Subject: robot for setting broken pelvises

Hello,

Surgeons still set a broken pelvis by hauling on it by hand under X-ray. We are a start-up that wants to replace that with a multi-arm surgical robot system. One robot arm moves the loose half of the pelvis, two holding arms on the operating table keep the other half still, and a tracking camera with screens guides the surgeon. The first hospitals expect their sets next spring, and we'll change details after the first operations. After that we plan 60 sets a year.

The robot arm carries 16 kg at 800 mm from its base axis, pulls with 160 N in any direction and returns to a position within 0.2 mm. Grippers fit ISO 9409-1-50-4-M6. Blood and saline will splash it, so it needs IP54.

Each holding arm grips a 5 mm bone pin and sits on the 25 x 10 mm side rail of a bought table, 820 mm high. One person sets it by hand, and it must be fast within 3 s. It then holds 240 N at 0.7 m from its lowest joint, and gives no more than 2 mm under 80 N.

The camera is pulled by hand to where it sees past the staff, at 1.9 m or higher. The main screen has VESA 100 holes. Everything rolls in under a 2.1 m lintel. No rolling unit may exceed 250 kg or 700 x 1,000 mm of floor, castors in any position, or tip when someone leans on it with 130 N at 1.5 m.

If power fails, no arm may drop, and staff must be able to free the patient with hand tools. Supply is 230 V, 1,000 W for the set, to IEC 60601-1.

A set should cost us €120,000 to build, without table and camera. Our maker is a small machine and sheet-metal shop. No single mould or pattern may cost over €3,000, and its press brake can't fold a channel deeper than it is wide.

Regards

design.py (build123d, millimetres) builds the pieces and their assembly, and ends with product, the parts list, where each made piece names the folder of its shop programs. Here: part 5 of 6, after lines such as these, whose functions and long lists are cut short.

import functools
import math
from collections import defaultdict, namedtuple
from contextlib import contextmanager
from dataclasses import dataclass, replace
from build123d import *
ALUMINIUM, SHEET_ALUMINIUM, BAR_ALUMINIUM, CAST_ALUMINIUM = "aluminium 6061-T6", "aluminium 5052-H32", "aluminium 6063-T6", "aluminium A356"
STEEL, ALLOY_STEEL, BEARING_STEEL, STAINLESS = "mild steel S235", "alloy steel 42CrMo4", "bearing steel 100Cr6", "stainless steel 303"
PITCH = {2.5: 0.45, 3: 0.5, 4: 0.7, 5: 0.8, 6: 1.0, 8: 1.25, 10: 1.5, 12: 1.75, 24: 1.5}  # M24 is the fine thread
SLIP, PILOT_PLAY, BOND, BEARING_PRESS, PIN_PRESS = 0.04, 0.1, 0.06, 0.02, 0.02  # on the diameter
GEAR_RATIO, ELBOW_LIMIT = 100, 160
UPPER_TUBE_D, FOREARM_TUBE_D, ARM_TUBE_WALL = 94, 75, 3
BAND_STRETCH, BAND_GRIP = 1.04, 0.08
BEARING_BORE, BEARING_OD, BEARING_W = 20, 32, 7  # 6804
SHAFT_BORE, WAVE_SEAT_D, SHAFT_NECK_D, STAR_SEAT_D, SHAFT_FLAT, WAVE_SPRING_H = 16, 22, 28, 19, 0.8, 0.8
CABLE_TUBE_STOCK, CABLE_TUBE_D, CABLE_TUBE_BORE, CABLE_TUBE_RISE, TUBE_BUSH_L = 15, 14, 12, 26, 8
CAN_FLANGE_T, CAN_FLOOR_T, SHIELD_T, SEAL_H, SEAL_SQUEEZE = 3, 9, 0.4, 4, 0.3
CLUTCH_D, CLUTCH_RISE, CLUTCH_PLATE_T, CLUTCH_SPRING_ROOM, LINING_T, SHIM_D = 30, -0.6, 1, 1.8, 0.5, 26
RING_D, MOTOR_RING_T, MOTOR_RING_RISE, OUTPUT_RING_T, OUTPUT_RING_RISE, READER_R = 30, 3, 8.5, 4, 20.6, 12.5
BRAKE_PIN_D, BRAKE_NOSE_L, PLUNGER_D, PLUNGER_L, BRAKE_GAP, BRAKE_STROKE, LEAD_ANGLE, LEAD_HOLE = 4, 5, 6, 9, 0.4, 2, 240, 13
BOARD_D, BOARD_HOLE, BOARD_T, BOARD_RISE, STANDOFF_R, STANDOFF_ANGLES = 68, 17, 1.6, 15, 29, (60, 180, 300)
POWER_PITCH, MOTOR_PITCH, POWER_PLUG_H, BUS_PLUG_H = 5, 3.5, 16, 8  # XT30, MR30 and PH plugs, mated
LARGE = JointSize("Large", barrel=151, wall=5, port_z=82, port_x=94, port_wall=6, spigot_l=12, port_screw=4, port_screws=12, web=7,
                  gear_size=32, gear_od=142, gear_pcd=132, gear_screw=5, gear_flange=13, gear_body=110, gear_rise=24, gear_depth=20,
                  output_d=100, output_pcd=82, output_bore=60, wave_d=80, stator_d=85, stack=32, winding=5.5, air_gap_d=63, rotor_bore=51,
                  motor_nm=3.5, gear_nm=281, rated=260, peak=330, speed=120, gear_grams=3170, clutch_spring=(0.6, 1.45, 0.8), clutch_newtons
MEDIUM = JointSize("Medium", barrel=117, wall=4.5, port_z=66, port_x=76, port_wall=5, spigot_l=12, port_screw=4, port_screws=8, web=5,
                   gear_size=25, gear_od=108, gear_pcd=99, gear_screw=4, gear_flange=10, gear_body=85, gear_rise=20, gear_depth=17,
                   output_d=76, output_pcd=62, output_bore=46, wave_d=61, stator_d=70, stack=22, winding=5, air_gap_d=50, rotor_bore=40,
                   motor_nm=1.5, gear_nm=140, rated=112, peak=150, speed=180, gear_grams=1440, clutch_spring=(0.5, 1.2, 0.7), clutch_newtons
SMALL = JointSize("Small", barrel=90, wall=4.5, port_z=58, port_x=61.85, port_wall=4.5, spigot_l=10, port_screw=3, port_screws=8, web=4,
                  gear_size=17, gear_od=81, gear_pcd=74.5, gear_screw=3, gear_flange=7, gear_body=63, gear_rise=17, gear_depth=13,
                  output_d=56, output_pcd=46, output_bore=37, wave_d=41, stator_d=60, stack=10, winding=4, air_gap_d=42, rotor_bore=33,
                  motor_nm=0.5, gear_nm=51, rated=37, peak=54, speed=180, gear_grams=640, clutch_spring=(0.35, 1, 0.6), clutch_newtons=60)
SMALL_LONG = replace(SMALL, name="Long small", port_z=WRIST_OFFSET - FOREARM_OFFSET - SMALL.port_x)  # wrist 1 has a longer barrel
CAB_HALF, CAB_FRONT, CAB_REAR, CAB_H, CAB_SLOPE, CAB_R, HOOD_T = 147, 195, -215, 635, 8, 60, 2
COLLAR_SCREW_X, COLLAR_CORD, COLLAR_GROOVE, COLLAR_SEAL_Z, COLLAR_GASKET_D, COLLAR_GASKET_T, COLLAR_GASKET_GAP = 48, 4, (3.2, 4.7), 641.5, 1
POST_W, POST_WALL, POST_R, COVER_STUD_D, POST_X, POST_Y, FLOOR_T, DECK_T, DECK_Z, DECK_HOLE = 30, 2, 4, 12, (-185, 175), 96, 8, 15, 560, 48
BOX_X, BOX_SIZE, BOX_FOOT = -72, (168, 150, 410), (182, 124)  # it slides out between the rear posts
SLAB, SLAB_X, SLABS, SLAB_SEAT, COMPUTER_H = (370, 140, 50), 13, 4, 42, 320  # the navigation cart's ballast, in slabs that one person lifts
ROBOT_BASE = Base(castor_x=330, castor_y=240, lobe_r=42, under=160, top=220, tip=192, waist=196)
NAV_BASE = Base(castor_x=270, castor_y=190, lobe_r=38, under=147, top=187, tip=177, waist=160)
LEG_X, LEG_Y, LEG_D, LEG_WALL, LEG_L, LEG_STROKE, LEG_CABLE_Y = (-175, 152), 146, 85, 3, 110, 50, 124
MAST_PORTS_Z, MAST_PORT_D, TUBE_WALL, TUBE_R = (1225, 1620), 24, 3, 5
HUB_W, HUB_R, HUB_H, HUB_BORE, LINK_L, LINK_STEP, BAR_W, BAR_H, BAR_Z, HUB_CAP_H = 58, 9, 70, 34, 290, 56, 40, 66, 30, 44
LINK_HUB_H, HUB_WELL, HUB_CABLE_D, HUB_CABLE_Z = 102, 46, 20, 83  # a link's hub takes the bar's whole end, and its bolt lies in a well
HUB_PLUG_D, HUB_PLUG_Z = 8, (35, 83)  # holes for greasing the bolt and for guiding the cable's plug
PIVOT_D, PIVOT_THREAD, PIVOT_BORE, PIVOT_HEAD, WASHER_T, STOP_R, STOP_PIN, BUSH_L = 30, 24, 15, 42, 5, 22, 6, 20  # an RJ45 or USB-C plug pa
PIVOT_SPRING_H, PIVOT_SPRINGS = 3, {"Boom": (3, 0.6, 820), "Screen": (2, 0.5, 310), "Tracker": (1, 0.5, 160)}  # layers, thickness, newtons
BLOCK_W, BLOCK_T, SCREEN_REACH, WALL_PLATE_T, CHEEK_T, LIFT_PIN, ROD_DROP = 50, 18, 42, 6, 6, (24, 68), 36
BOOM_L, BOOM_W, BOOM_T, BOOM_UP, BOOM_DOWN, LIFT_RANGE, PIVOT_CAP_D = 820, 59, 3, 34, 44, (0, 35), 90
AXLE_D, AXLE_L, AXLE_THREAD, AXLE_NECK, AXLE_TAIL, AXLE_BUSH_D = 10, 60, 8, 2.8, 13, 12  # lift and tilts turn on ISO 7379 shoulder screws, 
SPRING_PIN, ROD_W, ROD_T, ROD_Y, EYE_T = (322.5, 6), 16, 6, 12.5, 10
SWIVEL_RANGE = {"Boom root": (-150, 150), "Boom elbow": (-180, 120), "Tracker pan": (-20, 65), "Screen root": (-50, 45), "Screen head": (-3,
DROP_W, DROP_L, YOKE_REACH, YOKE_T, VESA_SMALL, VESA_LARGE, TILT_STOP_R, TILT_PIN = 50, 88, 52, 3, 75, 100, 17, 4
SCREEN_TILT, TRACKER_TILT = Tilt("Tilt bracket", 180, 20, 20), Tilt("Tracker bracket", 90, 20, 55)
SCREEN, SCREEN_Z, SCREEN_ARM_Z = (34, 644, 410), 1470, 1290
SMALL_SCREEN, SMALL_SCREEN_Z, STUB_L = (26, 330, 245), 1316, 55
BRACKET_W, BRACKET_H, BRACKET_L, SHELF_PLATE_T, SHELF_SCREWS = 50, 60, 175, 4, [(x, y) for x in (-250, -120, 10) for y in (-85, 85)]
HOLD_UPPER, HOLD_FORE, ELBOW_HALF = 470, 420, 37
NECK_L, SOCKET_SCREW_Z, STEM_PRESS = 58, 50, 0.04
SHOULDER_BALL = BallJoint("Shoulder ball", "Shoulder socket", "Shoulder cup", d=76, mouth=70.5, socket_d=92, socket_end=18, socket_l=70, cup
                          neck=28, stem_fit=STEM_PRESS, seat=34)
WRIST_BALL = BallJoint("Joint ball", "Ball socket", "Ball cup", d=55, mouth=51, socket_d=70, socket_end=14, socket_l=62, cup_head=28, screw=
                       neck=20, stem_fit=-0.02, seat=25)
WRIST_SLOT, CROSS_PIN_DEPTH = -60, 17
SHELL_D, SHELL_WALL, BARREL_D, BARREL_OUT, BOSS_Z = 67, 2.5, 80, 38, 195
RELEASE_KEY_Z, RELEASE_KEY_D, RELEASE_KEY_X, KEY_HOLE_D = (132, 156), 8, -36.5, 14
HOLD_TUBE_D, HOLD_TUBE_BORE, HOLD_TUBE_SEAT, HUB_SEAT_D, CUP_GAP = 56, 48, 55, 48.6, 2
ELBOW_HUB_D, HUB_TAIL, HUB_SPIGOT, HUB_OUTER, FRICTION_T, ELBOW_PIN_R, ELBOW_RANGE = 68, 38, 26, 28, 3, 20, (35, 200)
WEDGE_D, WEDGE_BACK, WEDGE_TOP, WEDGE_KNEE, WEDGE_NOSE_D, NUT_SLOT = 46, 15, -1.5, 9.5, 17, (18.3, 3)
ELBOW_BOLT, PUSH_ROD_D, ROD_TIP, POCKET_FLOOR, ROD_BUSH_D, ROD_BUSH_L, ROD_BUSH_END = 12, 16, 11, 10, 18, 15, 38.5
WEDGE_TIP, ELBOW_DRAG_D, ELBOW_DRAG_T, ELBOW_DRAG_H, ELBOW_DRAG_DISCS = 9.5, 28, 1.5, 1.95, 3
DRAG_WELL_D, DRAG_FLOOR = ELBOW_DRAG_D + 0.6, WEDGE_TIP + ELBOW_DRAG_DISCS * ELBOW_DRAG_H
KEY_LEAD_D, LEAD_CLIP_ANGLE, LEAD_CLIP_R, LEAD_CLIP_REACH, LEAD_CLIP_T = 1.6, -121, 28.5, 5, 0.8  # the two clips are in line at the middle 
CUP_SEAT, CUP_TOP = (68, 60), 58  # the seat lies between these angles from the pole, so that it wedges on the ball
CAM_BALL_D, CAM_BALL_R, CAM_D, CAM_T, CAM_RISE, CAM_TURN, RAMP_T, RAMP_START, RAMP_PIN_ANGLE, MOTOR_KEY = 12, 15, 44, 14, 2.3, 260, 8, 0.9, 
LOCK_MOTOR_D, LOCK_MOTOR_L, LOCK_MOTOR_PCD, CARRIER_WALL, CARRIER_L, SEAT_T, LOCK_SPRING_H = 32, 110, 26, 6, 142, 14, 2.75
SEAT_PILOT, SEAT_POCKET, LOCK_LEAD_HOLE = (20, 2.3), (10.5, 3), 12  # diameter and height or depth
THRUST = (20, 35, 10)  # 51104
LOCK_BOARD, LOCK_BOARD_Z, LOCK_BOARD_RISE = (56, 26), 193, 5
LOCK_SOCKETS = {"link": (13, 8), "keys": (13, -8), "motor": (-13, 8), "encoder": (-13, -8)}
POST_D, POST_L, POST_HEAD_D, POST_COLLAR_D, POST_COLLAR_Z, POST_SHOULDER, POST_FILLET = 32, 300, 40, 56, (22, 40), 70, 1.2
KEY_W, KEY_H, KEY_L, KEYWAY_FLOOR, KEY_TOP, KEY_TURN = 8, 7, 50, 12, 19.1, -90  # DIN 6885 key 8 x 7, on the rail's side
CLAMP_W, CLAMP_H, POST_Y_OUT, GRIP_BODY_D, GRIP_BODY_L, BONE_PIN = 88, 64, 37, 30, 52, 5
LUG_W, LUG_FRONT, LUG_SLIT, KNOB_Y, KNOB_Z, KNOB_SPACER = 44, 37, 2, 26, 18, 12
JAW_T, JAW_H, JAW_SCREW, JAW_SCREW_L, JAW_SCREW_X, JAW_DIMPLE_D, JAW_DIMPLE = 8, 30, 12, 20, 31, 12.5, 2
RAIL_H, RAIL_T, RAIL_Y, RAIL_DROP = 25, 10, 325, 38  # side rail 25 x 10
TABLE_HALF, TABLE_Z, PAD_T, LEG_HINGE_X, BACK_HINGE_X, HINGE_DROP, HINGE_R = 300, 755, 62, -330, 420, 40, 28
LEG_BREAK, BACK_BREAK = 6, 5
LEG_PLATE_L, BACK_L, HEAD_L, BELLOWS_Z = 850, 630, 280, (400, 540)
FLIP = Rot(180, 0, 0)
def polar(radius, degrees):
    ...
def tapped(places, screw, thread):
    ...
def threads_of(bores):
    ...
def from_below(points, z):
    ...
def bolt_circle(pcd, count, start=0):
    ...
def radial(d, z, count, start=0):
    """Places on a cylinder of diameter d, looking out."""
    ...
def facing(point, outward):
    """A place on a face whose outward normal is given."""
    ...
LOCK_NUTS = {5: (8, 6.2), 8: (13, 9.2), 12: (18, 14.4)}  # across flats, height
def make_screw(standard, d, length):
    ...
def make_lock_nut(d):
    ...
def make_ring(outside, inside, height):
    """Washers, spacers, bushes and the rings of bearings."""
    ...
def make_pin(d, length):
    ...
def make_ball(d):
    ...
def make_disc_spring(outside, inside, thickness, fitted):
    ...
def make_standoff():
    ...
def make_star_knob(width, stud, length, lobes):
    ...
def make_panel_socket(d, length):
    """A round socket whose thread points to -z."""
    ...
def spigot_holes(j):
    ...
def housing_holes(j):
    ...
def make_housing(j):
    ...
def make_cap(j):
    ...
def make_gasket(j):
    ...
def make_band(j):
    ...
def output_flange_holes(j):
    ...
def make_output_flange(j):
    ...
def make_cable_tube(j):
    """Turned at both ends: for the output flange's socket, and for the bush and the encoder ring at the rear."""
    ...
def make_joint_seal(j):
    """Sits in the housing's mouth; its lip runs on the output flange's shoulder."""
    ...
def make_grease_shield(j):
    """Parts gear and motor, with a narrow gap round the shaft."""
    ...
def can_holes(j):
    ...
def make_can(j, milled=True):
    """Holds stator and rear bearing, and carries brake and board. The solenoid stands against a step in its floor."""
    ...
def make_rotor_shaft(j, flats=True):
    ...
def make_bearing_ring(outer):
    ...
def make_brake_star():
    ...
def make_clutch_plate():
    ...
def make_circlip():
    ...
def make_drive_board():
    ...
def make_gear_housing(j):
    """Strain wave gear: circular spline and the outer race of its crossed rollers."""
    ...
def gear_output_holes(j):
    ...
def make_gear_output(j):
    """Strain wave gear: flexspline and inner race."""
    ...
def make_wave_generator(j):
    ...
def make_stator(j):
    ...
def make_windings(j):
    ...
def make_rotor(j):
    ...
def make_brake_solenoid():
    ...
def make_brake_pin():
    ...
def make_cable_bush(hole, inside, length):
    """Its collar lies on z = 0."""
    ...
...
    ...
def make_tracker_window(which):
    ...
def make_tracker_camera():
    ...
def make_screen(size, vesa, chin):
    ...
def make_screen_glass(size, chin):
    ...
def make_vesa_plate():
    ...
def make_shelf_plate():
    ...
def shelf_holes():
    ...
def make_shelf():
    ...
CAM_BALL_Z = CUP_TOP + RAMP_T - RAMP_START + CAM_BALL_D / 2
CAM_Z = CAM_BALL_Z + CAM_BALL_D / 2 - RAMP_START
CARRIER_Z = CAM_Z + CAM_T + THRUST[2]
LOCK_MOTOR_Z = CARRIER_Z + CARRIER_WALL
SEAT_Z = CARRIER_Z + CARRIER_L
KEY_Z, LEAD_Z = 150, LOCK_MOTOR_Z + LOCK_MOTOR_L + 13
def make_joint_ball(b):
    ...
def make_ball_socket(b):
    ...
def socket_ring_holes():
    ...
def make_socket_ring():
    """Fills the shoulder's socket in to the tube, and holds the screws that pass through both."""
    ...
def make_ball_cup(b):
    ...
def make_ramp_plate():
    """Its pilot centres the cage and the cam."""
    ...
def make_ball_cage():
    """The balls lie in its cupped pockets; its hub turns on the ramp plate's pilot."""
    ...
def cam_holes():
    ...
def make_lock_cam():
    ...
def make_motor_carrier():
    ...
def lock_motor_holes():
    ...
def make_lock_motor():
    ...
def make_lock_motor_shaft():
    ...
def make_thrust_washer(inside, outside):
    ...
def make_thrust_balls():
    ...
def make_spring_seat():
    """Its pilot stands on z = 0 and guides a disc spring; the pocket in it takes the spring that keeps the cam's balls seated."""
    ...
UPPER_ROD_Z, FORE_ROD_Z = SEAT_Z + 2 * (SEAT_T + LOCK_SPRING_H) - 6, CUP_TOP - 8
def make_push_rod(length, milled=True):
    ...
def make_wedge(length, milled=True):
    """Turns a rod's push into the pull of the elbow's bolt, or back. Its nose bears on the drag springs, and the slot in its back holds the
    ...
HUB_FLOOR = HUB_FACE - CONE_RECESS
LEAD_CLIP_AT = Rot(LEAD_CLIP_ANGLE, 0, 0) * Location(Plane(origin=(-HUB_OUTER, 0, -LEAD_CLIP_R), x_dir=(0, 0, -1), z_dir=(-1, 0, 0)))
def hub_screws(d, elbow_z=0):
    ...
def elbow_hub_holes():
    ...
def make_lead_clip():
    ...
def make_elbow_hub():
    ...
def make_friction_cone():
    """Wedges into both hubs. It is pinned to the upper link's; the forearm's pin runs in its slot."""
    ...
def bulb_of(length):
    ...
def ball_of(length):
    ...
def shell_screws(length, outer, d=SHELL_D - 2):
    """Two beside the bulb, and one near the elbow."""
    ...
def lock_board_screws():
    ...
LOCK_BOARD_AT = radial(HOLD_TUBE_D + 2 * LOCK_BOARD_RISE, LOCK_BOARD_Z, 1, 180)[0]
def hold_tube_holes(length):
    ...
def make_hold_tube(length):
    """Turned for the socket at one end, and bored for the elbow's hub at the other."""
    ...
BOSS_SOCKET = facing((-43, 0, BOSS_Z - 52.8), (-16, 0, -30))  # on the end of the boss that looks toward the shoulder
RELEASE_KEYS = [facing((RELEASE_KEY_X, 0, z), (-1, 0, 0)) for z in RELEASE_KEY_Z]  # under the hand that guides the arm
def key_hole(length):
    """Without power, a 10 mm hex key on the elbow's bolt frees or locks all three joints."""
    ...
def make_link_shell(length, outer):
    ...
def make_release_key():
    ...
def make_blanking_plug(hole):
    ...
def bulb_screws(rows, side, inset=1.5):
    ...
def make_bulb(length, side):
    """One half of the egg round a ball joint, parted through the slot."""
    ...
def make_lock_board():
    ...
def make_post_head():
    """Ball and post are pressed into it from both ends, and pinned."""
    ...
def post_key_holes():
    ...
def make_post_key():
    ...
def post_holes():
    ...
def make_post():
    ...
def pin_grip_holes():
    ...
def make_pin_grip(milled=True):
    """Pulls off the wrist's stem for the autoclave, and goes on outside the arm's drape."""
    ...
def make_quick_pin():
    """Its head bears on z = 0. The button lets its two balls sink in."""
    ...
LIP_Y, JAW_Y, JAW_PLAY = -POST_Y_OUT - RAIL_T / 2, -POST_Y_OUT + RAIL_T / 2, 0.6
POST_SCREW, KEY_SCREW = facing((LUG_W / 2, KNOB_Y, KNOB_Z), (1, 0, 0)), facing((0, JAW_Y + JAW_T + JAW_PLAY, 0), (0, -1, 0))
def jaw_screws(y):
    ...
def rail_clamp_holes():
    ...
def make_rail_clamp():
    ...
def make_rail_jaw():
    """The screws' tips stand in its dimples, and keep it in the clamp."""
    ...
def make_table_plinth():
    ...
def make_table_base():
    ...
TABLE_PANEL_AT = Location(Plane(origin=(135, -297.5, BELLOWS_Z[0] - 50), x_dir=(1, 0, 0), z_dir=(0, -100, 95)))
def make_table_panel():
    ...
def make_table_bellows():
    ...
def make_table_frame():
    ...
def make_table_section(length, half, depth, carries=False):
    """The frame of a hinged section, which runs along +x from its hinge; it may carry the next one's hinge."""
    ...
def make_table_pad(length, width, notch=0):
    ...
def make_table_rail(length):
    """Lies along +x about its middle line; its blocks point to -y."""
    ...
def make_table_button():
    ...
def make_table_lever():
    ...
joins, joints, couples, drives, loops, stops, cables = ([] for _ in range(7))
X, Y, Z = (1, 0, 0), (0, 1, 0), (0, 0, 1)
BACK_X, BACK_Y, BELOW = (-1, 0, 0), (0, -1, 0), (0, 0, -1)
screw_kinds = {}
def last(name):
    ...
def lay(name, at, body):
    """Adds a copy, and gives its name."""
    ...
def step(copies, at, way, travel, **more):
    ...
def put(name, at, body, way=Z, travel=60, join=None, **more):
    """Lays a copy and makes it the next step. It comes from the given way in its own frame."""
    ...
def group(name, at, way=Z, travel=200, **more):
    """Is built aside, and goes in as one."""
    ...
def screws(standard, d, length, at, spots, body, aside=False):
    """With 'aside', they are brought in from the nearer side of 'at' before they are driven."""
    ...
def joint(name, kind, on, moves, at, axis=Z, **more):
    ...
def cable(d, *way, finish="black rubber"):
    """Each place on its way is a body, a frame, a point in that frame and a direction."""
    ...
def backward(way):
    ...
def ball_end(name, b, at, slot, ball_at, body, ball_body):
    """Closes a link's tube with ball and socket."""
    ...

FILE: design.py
def lock_unit(name, at, body):
    """Cup, cam, motor and springs, which spread the link's strut. They are stacked upright in the open, and the tube is lowered over them."""
    cam_body, cage_body, motor_at, seat = f"{name} cam", f"{name} cage", at * Pos(0, 0, LOCK_MOTOR_Z), at * Pos(0, 0, SEAT_Z + SEAT_T)
    far_seat = seat * Pos(0, 0, 2 * LOCK_SPRING_H) * FLIP
    pockets = {f"{name} cam ball {k}": at * Rot(0, 0, 180 * k) * Pos(CAM_BALL_R, 0, CAM_BALL_Z) for k in (1, 2)}
    with group(f"{name} lock", at, BELOW, 280):
        cup = put(SHOULDER_BALL.cup, at, body)
        put("Dowel 4x10", at * Pos(*polar(CAM_BALL_R, RAMP_PIN_ANGLE), CUP_TOP - 7), body, Z, 20, (cup, "press"))
        put("Shoulder drag spring", at * Pos(0, 0, SHOULDER_BALL.cup_head), body, Z, 40)
        plate = put("Ramp plate", at, body, Z, 20)
        with group(cage_body, at, Z, 30):
            put("Ball cage", at * Pos(0, 0, CAM_BALL_Z), cage_body)
            balls = [put("Cam ball", pocket, ball_body, Z, 20) for ball_body, pocket in pockets.items()]
        with group(f"{name} lock drive", at, Z, 20):
            carrier = put("Motor carrier", at, body)
            motor = [lay("Lock motor", motor_at, body), lay("Lock motor shaft", motor_at, cam_body)]
            step(motor, at, Z, 180)
            screws("ISO10642", 3, 12, at, from_below(bolt_circle(LOCK_MOTOR_PCD, 4), CARRIER_Z), body)
            step([lay("Thrust shaft washer", at * Pos(0, 0, CAM_Z + CAM_T), cam_body), lay("Thrust balls", at * Pos(0, 0, CARRIER_Z - THRUST[2] / 2), body),
                  lay("Thrust housing washer", at * Pos(0, 0, CARRIER_Z) * FLIP, body)], at, BELOW, 40)
            joins.append([last("Thrust housing washer"), carrier, "press"])
            cam = put("Lock cam", at, cam_body, BELOW, 40)
            screws("ISO4026", 4, 16, at, radial(2 * (MOTOR_KEY[1] - 0.1 + 16), CAM_Z + 8.5, 1), cam_body)  # bears on the key
        put("Spring seat", seat, body, Z, 20)
        put("Cam spring", seat * Pos(0, 0, -SEAT_POCKET[1]), body, Z, 20)
        put("Lock spring", seat, body, Z, 20)
        put("Lock spring", far_seat, body, BELOW, 20)
        put("Spring seat", far_seat, body, BELOW, 20)
    screws("ISO7380", 4, 8, at, radial(HOLD_TUBE_D, KEY_Z, 1, 90), body)
    joint(f"{name} lock", "hinge", body, cam_body, at, range=[-CAM_TURN, 0])
    joint(cage_body, "hinge", body, cage_body, at * Pos(0, 0, CAM_BALL_Z))
    couples.append({"follows": cage_body, "drive": f"{name} lock", "ratio": 0.5, "between": [balls[0], cam], "friction": True, "planet": True})
    for ball, (ball_body, pocket) in zip(balls, pockets.items()):
        joint(ball_body, "hinge", cage_body, ball_body, pocket, BACK_X)
        couples.append({"follows": ball_body, "drive": f"{name} lock", "ratio": CAM_BALL_R / CAM_BALL_D, "between": [ball, plate], "friction": True, "planet": True})
    drives.append({"joint": f"{name} lock", "by": motor, "rated": 6, "peak": 7.5, "speed": 140, "brake": True})  # locking takes 5.5 N m
    return cup


def lock_electrics(at, tube, body):
    """The lock's board, and its leads to the motor, the motor's encoder and the socket."""
    board_at = at * LOCK_BOARD_AT
    put("Link grommet", at * radial(HOLD_TUBE_D, LEAD_Z, 1, 180)[0], body, Z, 20, (tube, "press"))
    step([lay("Board spacer", at * p, body) for p in lock_board_screws()], board_at, Z, 20)
    put("Lock board", board_at, body, Z, 20)
    screws("ISO4762", 3, 10, at, [p * Pos(0, 0, LOCK_BOARD_RISE + BOARD_T) for p in lock_board_screws()], body)
    for socket, d, y in (("motor", 3, -1.7), ("encoder", 2, 1.7)):
        cable(d, (body, at, (-4, y, LOCK_MOTOR_Z + LOCK_MOTOR_L), Z), (body, at, (-18, y, LEAD_Z), BACK_X), (body, at, (-34, y, LEAD_Z), BACK_X), lock_plug(socket, at, body, X))
    cable(3, (body, at * BOSS_SOCKET, (0, 0, -8), BELOW), (body, at, (-42, 4, BOSS_Z - 28), (-0.5, 0, 1)), lock_plug("link", at, body, BACK_X))


def lock_plug(socket, at, body, way):
    """A lead's end over its plug, where its cores part."""
    return body, at * LOCK_BOARD_AT, (*LOCK_SOCKETS[socket], BOARD_T + BUS_PLUG_H), (way[0], 0, -0.5)


def holding_link(name, at, length, slot, ball_at, body, ball_body):
    upper, size = length == HOLD_UPPER, "Upper" if length == HOLD_UPPER else "Fore"
    tube = put(f"{size} link tube", at, body)
    with group(f"{name} hub", at, Z, 40):
        hub = put("Elbow hub", at * Pos(0, 0, length), body, join=(tube, "glue"))
        put("Rod bush", at * Pos(0, 0, length - ROD_BUSH_END), body, BELOW, 50, (hub, "press"))
        put("Lead clip", at * Pos(0, 0, length) * LEAD_CLIP_AT, body, Z, 20)
        screws("ISO7380", 3, 6, at * Pos(0, 0, length), [LEAD_CLIP_AT * Pos(0, 0, LEAD_CLIP_T)], body)
    screws("ISO7380", 6, 12, at, hub_screws(HOLD_TUBE_D, length), body)  # they clock the hub, and carry the lock's pull
    put("Hardened pin 8x20", at * Pos(HUB_FLOOR - 13, 0, length + ELBOW_PIN_R) * Rot(0, 90, 0), body, Z, 20, (hub, "press"))
    for k in range(ELBOW_DRAG_DISCS):  # in series: every second one lies the other way up
        turned = k % 2
        disc = at * Pos(DRAG_FLOOR - (k + turned) * ELBOW_DRAG_H, 0, length) * Rot(0, 90 if turned else -90, 0)
        put("Elbow drag spring", disc, body, BELOW if turned else Z, 55)
    put(f"{size} push rod", at * Pos(0, 0, UPPER_ROD_Z if upper else FORE_ROD_Z), body, BELOW, length)
    if upper:
        put("Socket ring", at, body, BELOW, 40, (tube, "glue"))
        cup = lock_unit(name, at, body)
        lock_electrics(at, tube, body)
    else:
        cup = put(WRIST_BALL.cup, at, body, BELOW, 80)
    ball = ball_end(name, ball_of(length), at, slot, ball_at, body, ball_body)
    put(f"{size} link inner shell", at, body, X)
    screws("ISO4762", 3, 8, at, shell_screws(length, False), body)
    return hub, cup, ball


def dress_link(at, length, slot, body):
    size, bulb = ("Upper", "Shoulder") if length == HOLD_UPPER else ("Fore", "Wrist")
    with group(f"{body} cover", at, BACK_X, 60):  # its leads are plugged in before it is shut
        shell = put(f"{size} link outer shell", at, body)
        put("Key hole plug", at * key_hole(length), body, Z, 20, (shell, "press"))
        if length == HOLD_UPPER:
            put("M8 socket", at * BOSS_SOCKET, body, Z, 20, (shell, "glue"))
        else:
            for key in RELEASE_KEYS:
                put("Release key", at * key, body, Z, 20, (shell, "glue"))
    screws("ISO4762", 3, 8, at, shell_screws(length, True), body)
    for side, hand in ((1, "left"), (-1, "right")):
        put(f"{bulb} bulb {hand}", at * Rot(0, 0, slot), body, (0, side, 0), 80)
        screws("ISO7380", 3, 12, at * Rot(0, 0, slot), bulb_screws(bulb_of(length), side), body)


def release_lead(upper, fore, opening, upper_body, fore_body):
    """A three-core lead from the two keys under the shells to the lock's board. From a clip on each hub it crosses the elbow's outside in a loose S,
    between hubs and shells. That is 168 long, and the ends of the elbow's range ask 142."""
    beside, r, in_clip = -HOLD_TUBE_D / 2 - 1.5, ELBOW_HUB_D / 2 + 1.7, -HUB_OUTER - LEAD_CLIP_T - KEY_LEAD_D / 2
    lane = lambda z: (*polar(-beside, 200), z)
    crown = opening / 2 - 180
    over_hub = [(beside - 1, 31, -60, 0, -1), (in_clip, 32, -95, 0, -1), (in_clip, LEAD_CLIP_R + LEAD_CLIP_REACH, LEAD_CLIP_ANGLE, 0, -1),
                (-HUB_OUTER, r, LEAD_CLIP_ANGLE - 16, 0.5, -1), (-8, r, LEAD_CLIP_ANGLE - 44, 1, 0), (ELBOW_HALF, r, crown, 1, 0.3)]  # x, radius, angle, and the way along and round
    round_hub = lambda body, link: [(body, link * Pos(x, 0) * Rot(angle, 0, 0), (0, 0, -radius), (along, around, 0)) for x, radius, angle, along, around in over_hub]
    for side in (-1, 1):  # two cores go on to the second key
        cable(1, *[(fore_body, fore, (beside - 1, 2.5 * side, z), Z) for z in RELEASE_KEY_Z])
    cable(KEY_LEAD_D, (fore_body, fore, (beside - 1, 0, RELEASE_KEY_Z[1]), Z), (fore_body, fore, lane(RELEASE_KEY_Z[1] + 50), Z), (fore_body, fore, lane(HOLD_FORE - 80), Z),
          (fore_body, fore, (beside - 1, -10, HOLD_FORE - 42), Z),
          *round_hub(fore_body, fore * Pos(0, 0, HOLD_FORE)), *backward(round_hub(upper_body, upper * Pos(0, 0, HOLD_UPPER))[:-1]),
          (upper_body, upper, (beside - 1, -10, HOLD_UPPER - 42), BELOW), (upper_body, upper, lane(HOLD_UPPER - 80), BELOW), (upper_body, upper, lane(LEAD_Z + 25), BELOW),
          (upper_body, upper * LOCK_BOARD_AT, (LOCK_SOCKETS["encoder"][0], 0, BOARD_T + BUS_PLUG_H + 3), X), lock_plug("keys", upper, upper_body, X))


def holding_arm(name, section_at, rail, pose):
    clamp_at = section_at * Pos(pose.along, RAIL_Y + POST_Y_OUT, -RAIL_DROP)
    shoulder = clamp_at * Pos(0, 0, RAIL_DROP + pose.height)
    upper = shoulder * Rot(0, 0, pose.azimuth) * Rot(0, pose.lean, 0) * Rot(0, 0, pose.spin)
    elbow = upper * Pos(ELBOW_HALF, 0, HOLD_UPPER)
    fore = elbow * Pos(ELBOW_HALF, 0) * Rot(pose.elbow, 0, 0) * Rot(0, 0, 180) * Pos(0, 0, -HOLD_FORE)
    wrist = fore * Rot(0, 0, pose.wrist_turn) * Rot(0, pose.wrist_lean, 0)
    clamp_body, post_body, upper_body, fore_body, grip_body, knob_body = (f"{name} {part}" for part in ("clamp", "post", "upper link", "fore link", "grip", "knob"))

    outward = X if pose.along > 0 else BACK_X
    rail_screws = {f"{name} rail screw {k}": clamp_at * at for k, at in enumerate(jaw_screws(JAW_Y + JAW_T - JAW_DIMPLE + JAW_SCREW_L), 1)}
    with group(clamp_body, clamp_at, outward, 800):
        clamp = put("Rail clamp", clamp_at, clamp_body)
        put("Post key", clamp_at * Rot(0, 0, KEY_TURN), clamp_body, Z, 70)
        screws("ISO10642", 3, 10, clamp_at, [KEY_SCREW], clamp_body)
        jaw = put("Rail jaw", clamp_at, clamp_body, X, CLAMP_W + 10)
        for body, at in rail_screws.items():
            screws("ISO4026", JAW_SCREW, JAW_SCREW_L, at, [Pos()], body)
    with group(name, shoulder, Z, 300):
        with group(upper_body, upper):
            _, cup, ball = holding_link(name, upper, HOLD_UPPER, pose.slot, shoulder * Rot(0, 0, KEY_TURN), upper_body, post_body)
        cone = put("Friction cone", elbow * Location(Plane(origin=(-FRICTION_T / 2, 0, 0), x_dir=Z, z_dir=X)), upper_body, Z, 20)
        with group(fore_body, elbow, X, 20):
            fore_hub, fore_cup, wrist_ball = holding_link(f"{name} wrist", fore, HOLD_FORE, WRIST_SLOT, wrist, fore_body, grip_body)
        pin = last("Hardened pin 8x20")
        near, far = upper * Pos(0, 0, HOLD_UPPER) * Rot(0, 90, 0), fore * Pos(0, 0, HOLD_FORE) * Rot(0, 90, 0)
        put("Elbow wedge", near, upper_body, BELOW, 40)
        put("Fore wedge", far, fore_body, BELOW, 40)
        put("Lock nut M12", far * Pos(0, 0, -WEDGE_BACK) * FLIP * Rot(0, 0, 30), fore_body, Z, 30)
        put("Bolt washer", near * Pos(0, 0, -WEDGE_BACK) * FLIP, upper_body, Z, 30)
        screws("ISO4762", ELBOW_BOLT, 120, near, [Pos(0, 0, -WEDGE_BACK - 1) * FLIP], fore_body)  # sets the lock's force and takes up wear
        dress_link(upper, HOLD_UPPER, pose.slot, upper_body)
        dress_link(fore, HOLD_FORE, WRIST_SLOT, fore_body)
        grip_at, post_at = wrist * Pos(0, 0, -NECK_L), shoulder * Pos(0, 0, -NECK_L) * Rot(0, 0, KEY_TURN)
        grip = put("Pin grip", grip_at, grip_body, BELOW, 40)
        quick_pin = put("Quick pin", grip_at * radial(GRIP_BODY_D, -CROSS_PIN_DEPTH, 1)[0], grip_body, Z, 45)
        joins.extend([quick_pin, passed, "snap"] for passed in (grip, wrist_ball))
        put("Grip knob", grip_at * radial(GRIP_BODY_D, 9 - GRIP_BODY_L, 1, 90)[0], grip_body, Z, 20)
    put("Post washer", post_at * Pos(0, 0, -POST_L - 2), post_body, BELOW, 20)
    screws("ISO4762", 8, 16, post_at, [Pos(0, 0, -POST_L - 2) * FLIP], post_body)
    knob_at = clamp_at * POST_SCREW * Pos(0, 0, KNOB_SPACER)
    put("Knob spacer", clamp_at * POST_SCREW, clamp_body, Z, 30)
    put("Post knob", knob_at, knob_body, Z, 65)
    release_lead(upper, fore, pose.elbow, upper_body, fore_body)

    lowest, highest = NECK_L + POST_SHOULDER + CLAMP_H / 2 - RAIL_DROP - pose.height, NECK_L + POST_L - CLAMP_H / 2 - RAIL_DROP - pose.height
    joint(clamp_body, "slide", "frame", clamp_body, clamp_at, outward, range=[0, pose.rail_left], holds_by=[jaw, rail], after=dict.fromkeys(rail_screws, 120), comes_out=True)
    for body, at in rail_screws.items():
        joint(body, "screw", clamp_body, body, at, pitch=PITCH[JAW_SCREW], range=[0, 8600], comes_out=True)
    joint(knob_body, "screw", clamp_body, knob_body, knob_at, pitch=PITCH[10], range=[0, 5000], comes_out=True)
    joint(post_body, "slide", clamp_body, post_body, shoulder, range=[lowest, highest], holds_by=[clamp, last("Post")], after={knob_body: 180})
    joint(f"{name} shoulder", "ball", post_body, upper_body, shoulder, range=pose.shoulder_room, holds_by=[cup, ball])
    ends = [end - pose.elbow for end in ELBOW_RANGE]
    joint(f"{name} elbow", "hinge", upper_body, fore_body, elbow, X, range=ends, holds_by=[cone, fore_hub])
    stops.extend({"joint": f"{name} elbow", "at": end, "between": [pin, cone]} for end in ends)
    joint(f"{name} wrist", "ball", fore_body, grip_body, fore, range=pose.wrist_room, holds_by=[fore_cup, wrist_ball])
    return grip, grip_at * Pos(0, 0, 9 - GRIP_BODY_L)


# ---- Operating table

def table():
    legs, back = (Pos(x, 0, TABLE_Z - HINGE_DROP) * Rot(0, -tilt, 0) * Pos(0, 0, HINGE_DROP) for x, tilt in ((LEG_HINGE_X, LEG_BREAK), (BACK_HINGE_X, BACK_BREAK)))
    seat, head, leg_plates = Pos(LEG_HINGE_X + 14, 0, TABLE_Z), back * Pos(BACK_L, 0), [legs * Rot(0, 0, 180) * Pos(0, y) for y in (-156, 156)]
    rails = lambda at, start, y=RAIL_Y: [at * Pos(start, side * y, -RAIL_DROP) * Rot(90 - 90 * side, 0, 0) for side in (-1, 1)]
    layout = {"Table plinth": [Pos()], "Table base": [Pos()], "Table panel": [TABLE_PANEL_AT], "Table bellows": [Pos()], "Table frame": [Pos()], "Seat cushion": [seat],
              "Leg plate": leg_plates, "Leg cushion": [at * Pos(8, 0) for at in leg_plates], "Back plate": [back], "Back cushion": [back * Pos(8, 0)],
              "Head plate": [head], "Head cushion": [head * Pos(8, 0)], "Leg rail": rails(legs * Rot(0, 0, 180), 12), "Seat rail": rails(seat, 120),
              "Back rail": rails(back, 30), "Head rail": rails(head, 10, RAIL_Y - 46), "Table lever": [Pos(LEG_HINGE_X + 20, 4 - TABLE_HALF, TABLE_Z - 140)],
              "Table button": [facing((LEG_HINGE_X + 70, 4 - TABLE_HALF, TABLE_Z - 45), BACK_Y)]}
    step([lay(name, at, "frame") for name, row in layout.items() for at in row], Pos(), Y, 2000)
    cable(12, ("frame", Pos(), (315, -320, 270), X), ("frame", Pos(), (520, -400, 215), X), ("frame", Pos(), (660, -340, 420), Z),
          ("frame", Pos(), (620, 4 - TABLE_HALF, 620), Y))  # the hand control's lead
    return legs, back

# ======== Pieces

parts, pieces = {}, {}
WHITE, LIGHT_GREY, MID_GREY, GREY, DARK_GREY, SILVER = "#f2f2f2 paint", "#cfd0d2 paint", "#96989b paint", "#77797c paint", "#4d4f52 paint", "#c4c6c9 paint"


def made(name, part, material, finish, holes=(), **more):
    parts[name] = part
    threads = threads_of(holes) + more.pop("threads", [])
    pieces[name] = {"folder": name.lower().replace(" ", "_"), "material": material, "finish": finish, **({"threads": threads} if threads else {}), **more}


def bought(name, part, what, finish=None, material=None, grams=None, holes=(), threads=(), **more):
    parts[name] = part
    entry = {"bought": what, "finish": finish, "material": material, "grams": grams, "threads": threads_of(holes) + list(threads), **more}
    pieces[name] = {key: value for key, value in entry.items() if value}


def thread(male, d, pitch, start, end):
    return [{"male": male, "d": d, "pitch": pitch, "from": [0, 0, start], "to": [0, 0, end]}]

def arm_pieces():
    for j in (LARGE, MEDIUM, SMALL, SMALL_LONG):
        made(f"{j.name} housing", make_housing(j), CAST_ALUMINIUM, DARK_GREY, housing_holes(j))
    for j in (LARGE, MEDIUM, SMALL):
        made(f"{j.name} cap", make_cap(j), "PA12", SILVER)
        made(f"{j.name} gasket", make_gasket(j), "foam", "black rubber")  # soft closed-cell EPDM, ASTM D1056 2A1
        bought(f"{j.name} band", make_band(j), f"flat rubber ring {round(j.port_d / BAND_STRETCH)} inside, 2 thick", "black rubber", "rubber EPDM")
        made(f"{j.name} output flange", make_output_flange(j), ALUMINIUM, "aluminium", output_flange_holes(j))
        made(f"{j.name} cable tube", make_cable_tube(j), "stainless steel 304", "stainless steel")
        made(f"{j.name} grease shield", make_grease_shield(j), "stainless steel 304", "stainless steel")
        bought(f"{j.name} joint seal", make_joint_seal(j), f"axial lip seal for a {j.gear_od + 0.5} bore, FKM", "black rubber", "rubber FKM")
        thickness, free, fitted = j.clutch_spring
        bought(f"{j.name} clutch spring", make_disc_spring(CLUTCH_D, STAR_SEAT_D + 0.3, thickness, fitted),
               f"disc spring 30 x 19.3 x {thickness}, free height {free}, loaded to {j.clutch_newtons} N", "blackened steel", "spring steel", round(3.3 * thickness, 1))
        bought(f"{j.name} clutch shim", make_ring(SHIM_D, STAR_SEAT_D, j.shim_t), f"shim washer 19 x 26 x {j.shim_t}, DIN 988", "bright steel", "steel", 2)
        made(f"{j.name} motor can", make_can(j), ALUMINIUM, "aluminium", can_holes(j))
        made(f"{j.name} rotor shaft", make_rotor_shaft(j), ALLOY_STEEL, "steel")
        gear = f"strain wave reducer, hollow high-torque unit {j.gear_size}, {GEAR_RATIO} to 1, {j.gear_nm} N m, with crossed roller output bearing"
        bought(f"{j.name} gear housing", make_gear_housing(j), gear, "steel", "steel", round(0.48 * j.gear_grams))
        bought(f"{j.name} gear output", make_gear_output(j), gear, "ground steel", "steel", round(0.34 * j.gear_grams), gear_output_holes(j))
        bought(f"{j.name} wave generator", make_wave_generator(j), gear, "bright steel", "steel", round(0.18 * j.gear_grams))
        motor = f"frameless torque motor {j.stator_d} x {j.stack}, bore {j.rotor_bore}, {j.motor_nm} N m, 48 V"
        grams, end_turns = j.stator_d ** 2 * j.stack / 255, j.stator_d ** 2 * j.winding / 260
        bought(f"{j.name} stator", make_stator(j), motor, "blackened steel", "electrical steel", round(0.71 * grams - end_turns))
        bought(f"{j.name} windings", make_windings(j), motor, "copper", "copper", round(end_turns))
        bought(f"{j.name} rotor", make_rotor(j), motor, "nickel", "steel", round(0.29 * grams))
    made("Brake star", make_brake_star(), ALLOY_STEEL, "blackened steel")
    made("Clutch plate", make_clutch_plate(), "stainless spring steel 301", "stainless steel")
    bought("Clutch lining", make_ring(CLUTCH_D, STAR_SEAT_D + 0.2, LINING_T), "friction washer 19.2 x 30 x 0.5, dry brake lining", "#6b5b4a plastic", "phenolic laminate", 0.3)
    bought("Circlip", make_circlip(), "external circlip 19 x 1.2, DIN 471", "blackened steel", "spring steel", 1.2, flexible=True)
    bought("Cable tube bush", make_ring(SHAFT_BORE, CABLE_TUBE_D, TUBE_BUSH_L), "wrapped composite bush 14 x 16 x 8, PTFE lined", "bronze", "steel", 3)
    made("Drive board", make_drive_board(), "FR4", "green")
    made("Arm foot", make_foot(), ALUMINIUM, DARK_GREY)
    made("Upper arm tube", make_arm_tube(UPPER_TUBE_D, UPPER_TUBE_L), ALUMINIUM, "polished aluminium")
    made("Forearm tube", make_arm_tube(FOREARM_TUBE_D, FOREARM_TUBE_L), ALUMINIUM, "polished aluminium")
    for name, j, tube in (("Upper arm tube root", LARGE, UPPER_TUBE_D), ("Upper arm tube tip", MEDIUM, UPPER_TUBE_D),
                          ("Forearm tube root", MEDIUM, FOREARM_TUBE_D), ("Forearm tube tip", SMALL, FOREARM_TUBE_D)):
        made(name, make_tube_end(j, tube), ALUMINIUM, "polished aluminium", spigot_holes(j))
    made("Elbow casting", make_elbow(), CAST_ALUMINIUM, DARK_GREY)
    made("Tool housing", make_tool_housing(), ALUMINIUM, "polished aluminium", tool_housing_holes())
    made("Tool flange", make_tool_flange(), ALUMINIUM, "aluminium", tool_flange_holes())
    made("Gripper adapter", make_adapter(), ALUMINIUM, "black paint")
    bearing = "deep groove ball bearing 61804, 20 x 32 x 7, sealed, clearance C3"  # both rings of the front one are pressed
    bought("Bearing inner ring", make_bearing_ring(False), bearing, "ground steel", BEARING_STEEL, 8)
    bought("Bearing outer ring", make_bearing_ring(True), bearing, "ground steel", BEARING_STEEL, 10)
    bought("Wave spring", make_ring(BEARING_OD - 0.4, 27, WAVE_SPRING_H), "wave spring washer 27 x 31.6 x 0.3, free height 2, loaded to 60 N", "blackened steel", "spring steel", 0.5)
    bought("Motor encoder ring", make_ring(RING_D, STAR_SEAT_D, MOTOR_RING_T), "magnetic encoder ring 30 x 19 x 3 on a clamp collar, incremental", "black plastic", "steel", 8)
    bought("Output encoder ring", make_ring(RING_D, CABLE_TUBE_D, OUTPUT_RING_T), "magnetic encoder ring 30 x 14 x 4 on a clamp collar, absolute, 19 bit", "black plastic", "steel", 14)
    bought("Encoder reader", make_encoder_reader(), "magnetic encoder read head, 3.3 V, SPI", "black plastic", "plastic", 0.3)
    solenoid = "pull solenoid with spring-loaded brake pin, stroke 2, 72 ohm, 48 V for 0.1 s to pull in, 2 W to hold"
    bought("Brake solenoid", make_brake_solenoid(), solenoid, "zinc steel", "steel", 24)
    bought("Brake pin", make_brake_pin(), solenoid, "bright steel", "steel", 2.5)
    bought("Lead grommet", make_cable_bush(LEAD_HOLE, 9, CAN_FLOOR_T), "slit rubber sleeve grommet for a 13 mm hole", "black rubber", "rubber EPDM", 0.9)
    bought("Harness grommet", make_cable_bush(CABLE_TUBE_BORE, 9, 6), "slit rubber sleeve grommet for a 12 mm hole", "black rubber", "rubber EPDM", 0.5)
    bought("Standoff", make_standoff(), "hexagon standoff M3 x 15, male and female", "brass", "brass", 3, tapped([Pos(0, 0, BOARD_RISE)], 3, 7), thread(True, 3, 0.5, 0, -5))
    bought("Force sensor", make_force_sensor(), "six-axis force and torque sensor 70 x 16, 1000 N, 60 N m, with overload stops, 24 V, 2 W", "aluminium", "aluminium", 190, sensor_holes())
    bought("Tool converter", make_converter(), "potted DC/DC converter with plug-in leads, 36 to 75 V in, 24 V out, 15 W", "black plastic", "plastic", 12)
    bought("M8 socket", make_panel_socket(8, 8), "circular connector M8 A, 8 pins, panel, front mount, 30 V, 1.5 A", "nickel", "brass", 5)


def cart_pieces():
    for name, b in (("Robot", ROBOT_BASE), ("Navigation", NAV_BASE)):
        made(f"{name} base", make_base(b), "cast iron", GREY, base_holes(b))
        made(f"{name} hood", make_hood(b is NAV_BASE), SHEET_ALUMINIUM, WHITE)
        made(f"{name} collar", make_collar(b is NAV_BASE), "PA12", WHITE if b is NAV_BASE else MID_GREY)
    made("Tongue", make_tongue(), "PA12", MID_GREY)
    castor = "twin-wheel medical castor 125, M12 x 20, brake, 125 kg"
    bought("Castor stem", make_castor_stem(), castor, "zinc steel", "steel", 170, threads=thread(True, 12, 1.75, 0, 20))
    bought("Castor hood", make_castor_hood(), castor, "#e8e8e8 plastic", "PA6", 420)
    bought("Castor wheels", make_castor_wheels(), castor, "#f2f2f2 plastic", "PA6", 380)
    bought("Castor tyres", make_castor_tyres(), castor, "#8a8c8f plastic", "polyurethane", 160)
    jack = f"electric screw jack actuator 24 V, 40 W, stroke {LEG_STROKE}, 1500 N, self-locking, with a hand drive for a 6 mm hex key, end switches and a load switch set to 300 N"
    bought("Jack case", make_jack_case(), jack, "aluminium", "aluminium", 650, jack_holes())
    bought("Jack ram", make_jack_ram(), jack, "chrome", "steel", 300, jack_ram_holes())
    made("Leg sleeve", make_leg_sleeve(), ALUMINIUM, DARK_GREY)
    made("Leg foot", make_leg_foot(), ALUMINIUM, "aluminium")
    made("Leg pad", make_leg_pad(), "rubber EPDM", "black rubber")
    made("Floor plate", make_floor_plate(), STEEL, "zinc steel", floor_plate_holes())
    made("Frame post", make_frame_post(), STEEL, "zinc steel")
    made("Deck plate", make_deck_plate(), STEEL, "zinc steel", deck_holes())
    made("Cover stud", make_cover_stud(), STEEL, "zinc steel", cover_stud_holes())
    made("Front cover", make_front_cover(), "ABS", "#f4f4f4 plastic")
    made("Side grille", make_side_grille(), SHEET_ALUMINIUM, "#b4b6b9 paint")
    made("Front rim", make_rim(True), BAR_ALUMINIUM, WHITE, rim_holes(True))
    made("Rear rim", make_rim(False), BAR_ALUMINIUM, WHITE, rim_holes(False))
    made("Rear panel", make_rear_panel(), SHEET_ALUMINIUM, WHITE)
    made("Handle", make_handle(), BAR_ALUMINIUM, GREY)
    made("Handle block", make_handle_block(), "PA12", GREY)
    stop = "emergency stop button 22 mm, 40 mm head, twist release"
    bought("Stop button", make_stop_button_body(), stop, "#e6c619 plastic", "PA6", 18, threads=thread(True, 22, 1.5, 0, -13))
    bought("Stop button head", make_stop_button_head(), stop, "#c0281e plastic", "PA6", 14)
    bought("Stop contacts", make_stop_button_contacts(), "contact block with ring nut M22, 2 NC, 24 V 3 A", "black plastic", "PA6", 30, threads=thread(False, 22, 1.5, -HOOD_T, -HOOD_T - 8))
    bought("Key panel", make_key_panel(), "membrane keypad, 5 keys, self-adhesive", "#2b2d30 plastic", "PET", 15)
    bought("Arm controller", make_electronics_box(BOX_SIZE[2]),
           "robot controller, 100 to 240 V, 600 W, 48 V out, with timed safety relays for 48 V and 24 V, braking chopper and jack drivers", "#9a9c9f paint", "steel", 4700)
    bought("Computer", make_electronics_box(COMPUTER_H), "medical computer with battery and power over Ethernet, 230 V, 300 W", "#2b2d30 paint", "steel", 8500)
    bought("Transformer", make_transformer(), "medical isolating transformer 230 V, 800 VA, with thermal fuse", "black plastic", "steel", 6200)
    bought("Power supply", make_supply(), "enclosed power supply 24 V, 350 W", "aluminium", "aluminium", 760)
    bought("Battery unit", make_battery(), "DC UPS 24 V, 10 A, with LiFePO4 battery 3 Ah, charger, protection board, thermistor and fuse", "#2b2d30 paint", "steel", 950)
    bought("Earth terminal", make_earth_terminal(), "ring terminal M5, 1.5 mm2", "tin", "copper", 1)
    bought("Fan", make_fan(), "fan 120 x 25, 24 V, 3 W", "black plastic", "PBT", 160, fan_holes())
    bought("Mains inlet", make_mains_inlet(), "filtered mains entry module C14 with switch and two fuses T5 A, rear mount", "black plastic", "PA6", 45, inlet_holes())
    bought("Network socket", make_panel_socket(16, 16), "circular connector M16, 12 pins, panel, for the link cable", "nickel", "brass", 22, threads=thread(True, 16, 1.5, 0, -16))
    bought("Deck grommet", make_cable_bush(DECK_HOLE, 40, DECK_T - 1), f"rubber sleeve grommet for a {DECK_HOLE} mm hole", "black rubber", "rubber EPDM", 10)
    bought("Cover washer", make_ring(7.6, 4.2, 1), "rubber washer 4.2 x 7.6 x 1", "#f2f2f2 rubber", "rubber EPDM", 0.05)
    bought("Tongue tape", make_tongue_tape(), "double-sided acrylic foam tape 50 x 0.6, 90 long", "#96989b rubber", "foam", 2)
    bought("Socket nut", make_ring(21, 16, 3), "ring nut M16 x 1.5", "nickel", "brass", 3, threads=thread(False, 16, 1.5, 0, 3))


def navigation_pieces():
    made("Ballast block", make_ballast(), STEEL, "zinc steel", ballast_holes())
    made("Ballast slab", make_ballast_slab(), STEEL, "zinc steel", slab_holes())
    made("Collar gasket", make_collar_gasket(), "foam", "black rubber")  # closed-cell EPDM
    bought("Collar seal", make_o_ring(LARGE.port_d - 1, COLLAR_CORD), f"ORING {LARGE.port_d - 1}x{COLLAR_CORD}", "black rubber", "rubber EPDM")
    made("Mast", make_mast(), BAR_ALUMINIUM, WHITE, mast_holes())
    made("Mast foot", make_mast_foot(), ALUMINIUM, WHITE)
    made("Mast cap", make_mast_cap(), ALUMINIUM, WHITE, pivot_block_holes())
    made("Shelf wall plate", make_wall_plate(SHELF_PLATE), STEEL, DARK_GREY)
    made("Shelf bracket", make_box_tube(BRACKET_W, BRACKET_H, TUBE_WALL, 2 * TUBE_WALL, BRACKET_L), STEEL, DARK_GREY)
    made("Shelf plate", make_shelf_plate(), STEEL, DARK_GREY)
    made("Shelf", make_shelf(), CAST_ALUMINIUM, WHITE, shelf_holes())
    made("Stub wall plate", make_wall_plate(STUB_PLATE), ALUMINIUM, GREY)
    made("Stub tube", make_tilt_tube(STUB_L), BAR_ALUMINIUM, GREY)
    for tilt in (SCREEN_TILT, TRACKER_TILT):
        made(tilt.bracket, make_tilt_bracket(tilt), SHEET_ALUMINIUM, GREY)
    made("Screen wall plate", make_wall_plate(SCREEN_PLATE), ALUMINIUM, GREY)
    made("Screen block", make_screen_block(), ALUMINIUM, GREY, pivot_block_holes())
    made("Screen plate", make_vesa_plate(), ALUMINIUM, GREY)
    made("Link bar", make_link_bar(), BAR_ALUMINIUM, DARK_GREY, link_bar_holes())
    made("Link hub", make_hub(LINK_HUB_H), ALUMINIUM, DARK_GREY)
    made("Pan hub", make_hub(HUB_H), ALUMINIUM, DARK_GREY)
    bought("Hub plug", make_blanking_plug(HUB_PLUG_D), "blanking plug for an 8 mm hole", "black rubber", "rubber EPDM", 0.4)
    made("Hub cap", make_hub_cap(), "PA12", DARK_GREY)
    made("Pivot bolt", make_pivot_bolt(), ALLOY_STEEL, "blackened steel", threads=thread(True, PIVOT_THREAD, PITCH[PIVOT_THREAD], -3, -17))
    for name in SWIVEL_RANGE:
        made(f"{name} stop washer", make_stop_washer(name), "phosphor bronze", "bronze")
    made("Knuckle block", make_knuckle_block(), ALUMINIUM, LIGHT_GREY, pivot_block_holes())
    made("Knuckle cheek", make_cheek(), ALUMINIUM, LIGHT_GREY)
    made("Knuckle cover", make_knuckle_cover(), "PA12", GREY)
    for side, hand in ((1, "left"), (-1, "right")):
        made(f"Boom half {hand}", make_boom_half(side), SHEET_ALUMINIUM, LIGHT_GREY, boom_holes(side))
    made("Boom cover", make_boom_cover(), SHEET_ALUMINIUM, LIGHT_GREY)
    made("Cable hook", make_cable_hook(), "PA12", LIGHT_GREY)
    made("Levelling rod", make_levelling_rod(), STEEL, "zinc steel")
    made("Pivot cap", make_pivot_cap(), "PA12", LIGHT_GREY)
    made("Drop tube", make_tilt_tube(DROP_L), BAR_ALUMINIUM, DARK_GREY)
    made("Grip bracket", make_grip_bracket(), STEEL, GREY)
    made("Tracker grip", make_tracker_grip(), ALUMINIUM, LIGHT_GREY, grip_holes())
    for name, length in (("Short", ROD_Y - EYE_T / 2 - 0.2), ("Boom", BOOM_W / 2 - BOOM_T - EYE_T / 2 - 0.2), ("Long", 2 * ROD_Y - 0.2)):
        bought(f"{name} spacer", make_ring(12, 8.2, length), f"spacer sleeve 8.2 x 12 x {length:.1f}", "white plastic", "PA6")
    for name, bore, length in (("Cheek", AXLE_D + 0.2, CHEEK_SLEEVE_L), ("Tube", AXLE_BUSH_D + 0.2, TUBE_SLEEVE_L)):
        bought(f"{name} sleeve", make_ring(16, bore, length), f"steel spacer sleeve {bore} x 16 x {length:.1f}", "zinc steel", "steel")
    bought("Shoulder screw", make_shoulder_screw(), "shoulder screw 10 x 60, M8, ISO 7379, 12.9", "blackened steel", ALLOY_STEEL,
           threads=thread(True, AXLE_THREAD, PITCH[AXLE_THREAD], -AXLE_L - AXLE_NECK, -AXLE_L - AXLE_TAIL))
    bought("Axle bush", make_ring(AXLE_BUSH_D, AXLE_D + 0.02, CHEEK_T), "wrapped composite bush 10 x 12 x 6, PTFE lined", "bronze", "steel", 1.5)
    bought("Axle washer", make_ring(20, 10.5, 2), "ISO7089 M10")
    bought("Pivot bush", make_ring(HUB_BORE, PIVOT_D, BUSH_L), "wrapped composite bush 30 x 34 x 20", "bronze", "steel", 30)
    for name, (layers, thickness, newtons) in PIVOT_SPRINGS.items():
        bought(f"{name} pivot spring", make_ring(PIVOT_HEAD, PIVOT_D + 1, PIVOT_SPRING_H),
               f"nested wave spring washer 31 x 42, {layers} x {thickness} thick, free height 4.6, loaded to {newtons} N", "blackened steel", "spring steel", 5 * layers * thickness)
    bought("Friction washer", make_ring(28, AXLE_D + 0.2, 1.5), "friction washer 10.2 x 28 x 1.5", "#6b5b4a plastic", "phenolic laminate", 1.2)
    spring = "gas spring with eyes 10/22, stroke 100, length 345, 1200 N, rising 30 % over its stroke"
    bought("Gas spring tube", make_gas_spring_tube(), spring, "black paint", "steel", 190)
    bought("Gas spring rod", make_gas_spring_rod(), spring, "chrome", "steel", 130)
    bought("Grommet", make_grommet(PIVOT_BORE), "rubber grommet for a 24 mm hole", "black rubber", "rubber EPDM", 3)
    bought("Blind grommet", make_grommet(0), "blind rubber grommet for a 24 mm hole", "black rubber", "rubber EPDM", 4)
    tracker = "infrared stereo tracking camera, 60 Hz, power over Ethernet, 25 W"
    bought("Tracker", make_tracker(), tracker, "#f2f2f2 plastic", "PC-ABS", 1400, vesa_holes(VESA_SMALL))
    bought("Tracker filters", make_tracker_window(0), tracker, "#111111 plastic", "acrylic", 200)
    bought("Tracker front", make_tracker_window(1), tracker, "#a9abae plastic", "PC-ABS", 80)
    bought("Tracker camera", make_tracker_camera(), tracker, "#111111 plastic", "glass", 20)
    for name, size, vesa, chin, what, finish, grams in (("Screen", SCREEN, VESA_LARGE, 20, "medical monitor 28 inch, USB-C, 20 V, 45 W, VESA 100", "#f2f2f2 plastic", 6000),
                                                        ("Small screen", SMALL_SCREEN, VESA_SMALL, 4, "touch monitor 15 inch, USB-C, 20 V, 15 W, VESA 75", "#151515 plastic", 2000)):
        bought(name, make_screen(size, vesa, chin), what, finish, "PC-ABS", 0.8 * grams, vesa_holes(vesa))
        bought(f"{name} glass", make_screen_glass(size, chin), what, "#161616 plastic", "glass", 0.2 * grams)


def holding_arm_pieces():
    made("Rail clamp", make_rail_clamp(), "aluminium 7075-T6", "aluminium", rail_clamp_holes())
    made("Rail jaw", make_rail_jaw(), STAINLESS, "stainless steel")
    made("Post", make_post(), ALLOY_STEEL, "nickel", post_holes())
    made("Post head", make_post_head(), ALLOY_STEEL, "nickel")
    made("Pin grip", make_pin_grip(), STAINLESS, "stainless steel", pin_grip_holes())
    for b in (SHOULDER_BALL, WRIST_BALL):
        made(b.ball, make_joint_ball(b), ALLOY_STEEL, "nickel")
        made(b.socket, make_ball_socket(b), "aluminium 7075-T6", "aluminium")
        made(b.cup, make_ball_cup(b), "aluminium 7075-T6", "aluminium")
    made("Socket ring", make_socket_ring(), "aluminium 7075-T6", "aluminium", socket_ring_holes())
    made("Ball cage", make_ball_cage(), "PA12", "white plastic")
    made("Lock cam", make_lock_cam(), BEARING_STEEL, "blackened steel", cam_holes())
    made("Ramp plate", make_ramp_plate(), BEARING_STEEL, "blackened steel")
    made("Motor carrier", make_motor_carrier(), ALUMINIUM, "aluminium")
    made("Spring seat", make_spring_seat(), ALLOY_STEEL, "blackened steel")
    made("Elbow wedge", make_wedge(HOLD_UPPER), BEARING_STEEL, "blackened steel")
    made("Fore wedge", make_wedge(HOLD_FORE), BEARING_STEEL, "blackened steel")
    made("Elbow hub", make_elbow_hub(), "aluminium 7075-T6", "aluminium", elbow_hub_holes())
    made("Friction cone", make_friction_cone(), "phosphor bronze", "bronze")
    made("Lock board", make_lock_board(), "FR4", "green")
    for size, length, bulb in (("Upper", HOLD_UPPER, "Shoulder"), ("Fore", HOLD_FORE, "Wrist")):
        made(f"{size} link tube", make_hold_tube(length), ALUMINIUM, "aluminium", hold_tube_holes(length))
        made(f"{size} push rod", make_push_rod(length), ALLOY_STEEL, "blackened steel")
        made(f"{size} link outer shell", make_link_shell(length, True), "PA12", WHITE)
        made(f"{size} link inner shell", make_link_shell(length, False), "PA12", WHITE)
        made(f"{bulb} bulb left", make_bulb(length, 1), "PA12", WHITE)
        made(f"{bulb} bulb right", make_bulb(length, -1), "PA12", WHITE)
    motor = "planetary gear motor 32 mm, 24 V, 21 W, 159 to 1, 6 N m, with holding brake and encoder"
    bought("Lock motor", make_lock_motor(), motor, "black paint", "steel", 390, lock_motor_holes())
    bought("Lock motor shaft", make_lock_motor_shaft(), motor, "steel", "steel", 15)
    thrust = "thrust ball bearing 20 x 35 x 10, 26 kN static"
    bought("Thrust shaft washer", make_thrust_washer(THRUST[0], THRUST[1] - 0.2), thrust, "ground steel", BEARING_STEEL, 14)
    bought("Thrust housing washer", make_thrust_washer(THRUST[0] + 1, THRUST[1]), thrust, "ground steel", BEARING_STEEL, 14)
    bought("Thrust balls", make_thrust_balls(), thrust, "bright steel", BEARING_STEEL, 10)
    for name, part, what, grams in (
            ("Lock spring", make_disc_spring(40, 20.4, 2.5, LOCK_SPRING_H), "disc spring 40 x 20.4 x 2.5, free height 3.45, loaded to 9300 N", 18),
            ("Elbow drag spring", make_disc_spring(ELBOW_DRAG_D, 12.2, ELBOW_DRAG_T, ELBOW_DRAG_H), "disc spring 28 x 12.2 x 1.5, free height 2.25, loaded to 1770 N", 6),
            ("Shoulder drag spring", make_disc_spring(75, 57, 1.5, CUP_GAP), "disc spring 75 x 57 x 1.5, free height 3.2, loaded to 2000 N", 22),
            ("Cam spring", make_ring(10, 7.6, 2 * (SEAT_POCKET[1] + LOCK_SPRING_H)), "compression spring 1.2 x 10, free length 20, loaded to 50 N", 2)):
        bought(name, part, what, "blackened steel", "spring steel", grams)
    bought("Bolt washer", make_ring(18, 12.2, 1), "thrust washer 12.2 x 18 x 1, PTFE lined", "bronze", "steel", 1)
    bought("Rod bush", make_ring(ROD_BUSH_D, PUSH_ROD_D + SLIP, ROD_BUSH_L), "wrapped composite bush 16 x 18 x 15, PTFE lined", "bronze", "steel", 6)
    bought("Lead clip", make_lead_clip(), "nylon P-clip for a 1.6 mm lead, hole 3.2", "white plastic", "PA6", 0.1)
    bought("Release key", make_release_key(), "sealed miniature push button 8 mm, momentary, 24 V, 50 mA", "#4d4f52 plastic", "PA6", 2)
    bought("Key hole plug", make_blanking_plug(KEY_HOLE_D), "blanking plug for a 14 mm hole", "#96989b rubber", "rubber EPDM", 1)
    bought("Quick pin", make_quick_pin(), "ball lock pin 6 x 30, stainless", "stainless steel", "stainless steel 304", 25)
    bought("Post key", make_post_key(), "parallel key 8 x 7 x 50 with a tapped hole M3", "bright steel", "steel C45", 22, post_key_holes())
    bought("Cam ball", make_ball(CAM_BALL_D), f"BALL {CAM_BALL_D}")
    bought("Link grommet", make_cable_bush(LOCK_LEAD_HOLE, 9, 3), "short slit rubber grommet for a 12 mm hole", "black rubber", "rubber EPDM", 0.3)
    bought("Board spacer", make_ring(6, 3.2, LOCK_BOARD_RISE), "spacer sleeve 3.2 x 6 x 5", "white plastic", "PA6")
    bought("Post washer", make_ring(40, 8.4, 2), "washer 8.4 x 40 x 2, stainless", "stainless steel", "stainless steel 304")
    bought("Knob spacer", make_ring(20, 10.5, KNOB_SPACER), "spacer sleeve 10.5 x 20 x 12, stainless", "stainless steel", "stainless steel 304")
    for name, width, stud, length, lobes in (("Post knob", 80, 10, 55, 3), ("Grip knob", 32, 6, 16, 5)):
        bought(name, make_star_knob(width, stud, length, lobes), f"star knob {width}, M{stud} x {length}, stainless", "stainless steel", "stainless steel 304",
               threads=thread(True, stud, PITCH[stud], 0, -length))


def table_pieces():
    table, blue, pad, steel = "electric operating table, 2500 x 600, with side rails 25 x 10", "#2f5585 paint", "#38393b plastic", "#d9dadc paint"
    for name, part, finish, kg in (
            ("Table plinth", make_table_plinth(), "black plastic", 50), ("Table base", make_table_base(), blue, 95), ("Table panel", make_table_panel(), "black plastic", 0.5),
            ("Table bellows", make_table_bellows(), "#1c1c1d plastic", 20), ("Table frame", make_table_frame(), steel, 32), ("Table lever", make_table_lever(), blue, 0.2),
            ("Table button", make_table_button(), "#3f7fc4 plastic", 0.02),
            ("Leg plate", make_table_section(LEG_PLATE_L, 140, 100), steel, 4.5), ("Back plate", make_table_section(BACK_L, TABLE_HALF - 4, 85, True), steel, 8),
            ("Head plate", make_table_section(HEAD_L, TABLE_HALF - 50, 85), steel, 3), ("Seat cushion", make_table_pad(BACK_HINGE_X - LEG_HINGE_X - 28, 2 * TABLE_HALF, 170), pad, 2),
            ("Leg cushion", make_table_pad(LEG_PLATE_L - 10, 288), pad, 1.2), ("Back cushion", make_table_pad(BACK_L - 14, 2 * TABLE_HALF), pad, 1.8),
            ("Head cushion", make_table_pad(HEAD_L - 10, 2 * TABLE_HALF - 80), pad, 0.7), ("Leg rail", make_table_rail(760), "stainless steel", 1.5),
            ("Seat rail", make_table_rail(560), "stainless steel", 1.2), ("Back rail", make_table_rail(560), "stainless steel", 1.1), ("Head rail", make_table_rail(230), "stainless steel", 0.5)):
        bought(name, part, table, finish, "steel", 1000 * kg)

def standard_pieces():
    for name, (standard, d, length) in screw_kinds.items():
        bought(name, make_screw(standard, d, length), f"{standard} {name.split()[-1]}")
    for d, length in ((4, 10), (6, 10), (8, 20)):
        bought(f"Dowel {d}x{length}", make_pin(d, length), f"ISO2338 {d}x{length}")
    for d, length in ((4, 8), (4, 60), (6, 12), (6, 20), (6, 40), (8, 20), (8, 50), (8, 60)):
        bought(f"Hardened pin {d}x{length}", make_pin(d + 0.01, length), f"hardened dowel pin {d} m6 x {length}, ISO 8734", "ground steel", BEARING_STEEL)
    for d in LOCK_NUTS:
        bought(f"Lock nut M{d}", make_lock_nut(d), f"ISO7040 M{d}")


def arm_at(*angles):
    return dict(zip(("base", "shoulder", "elbow", "wrist 1", "wrist 2", "wrist 3"), angles))
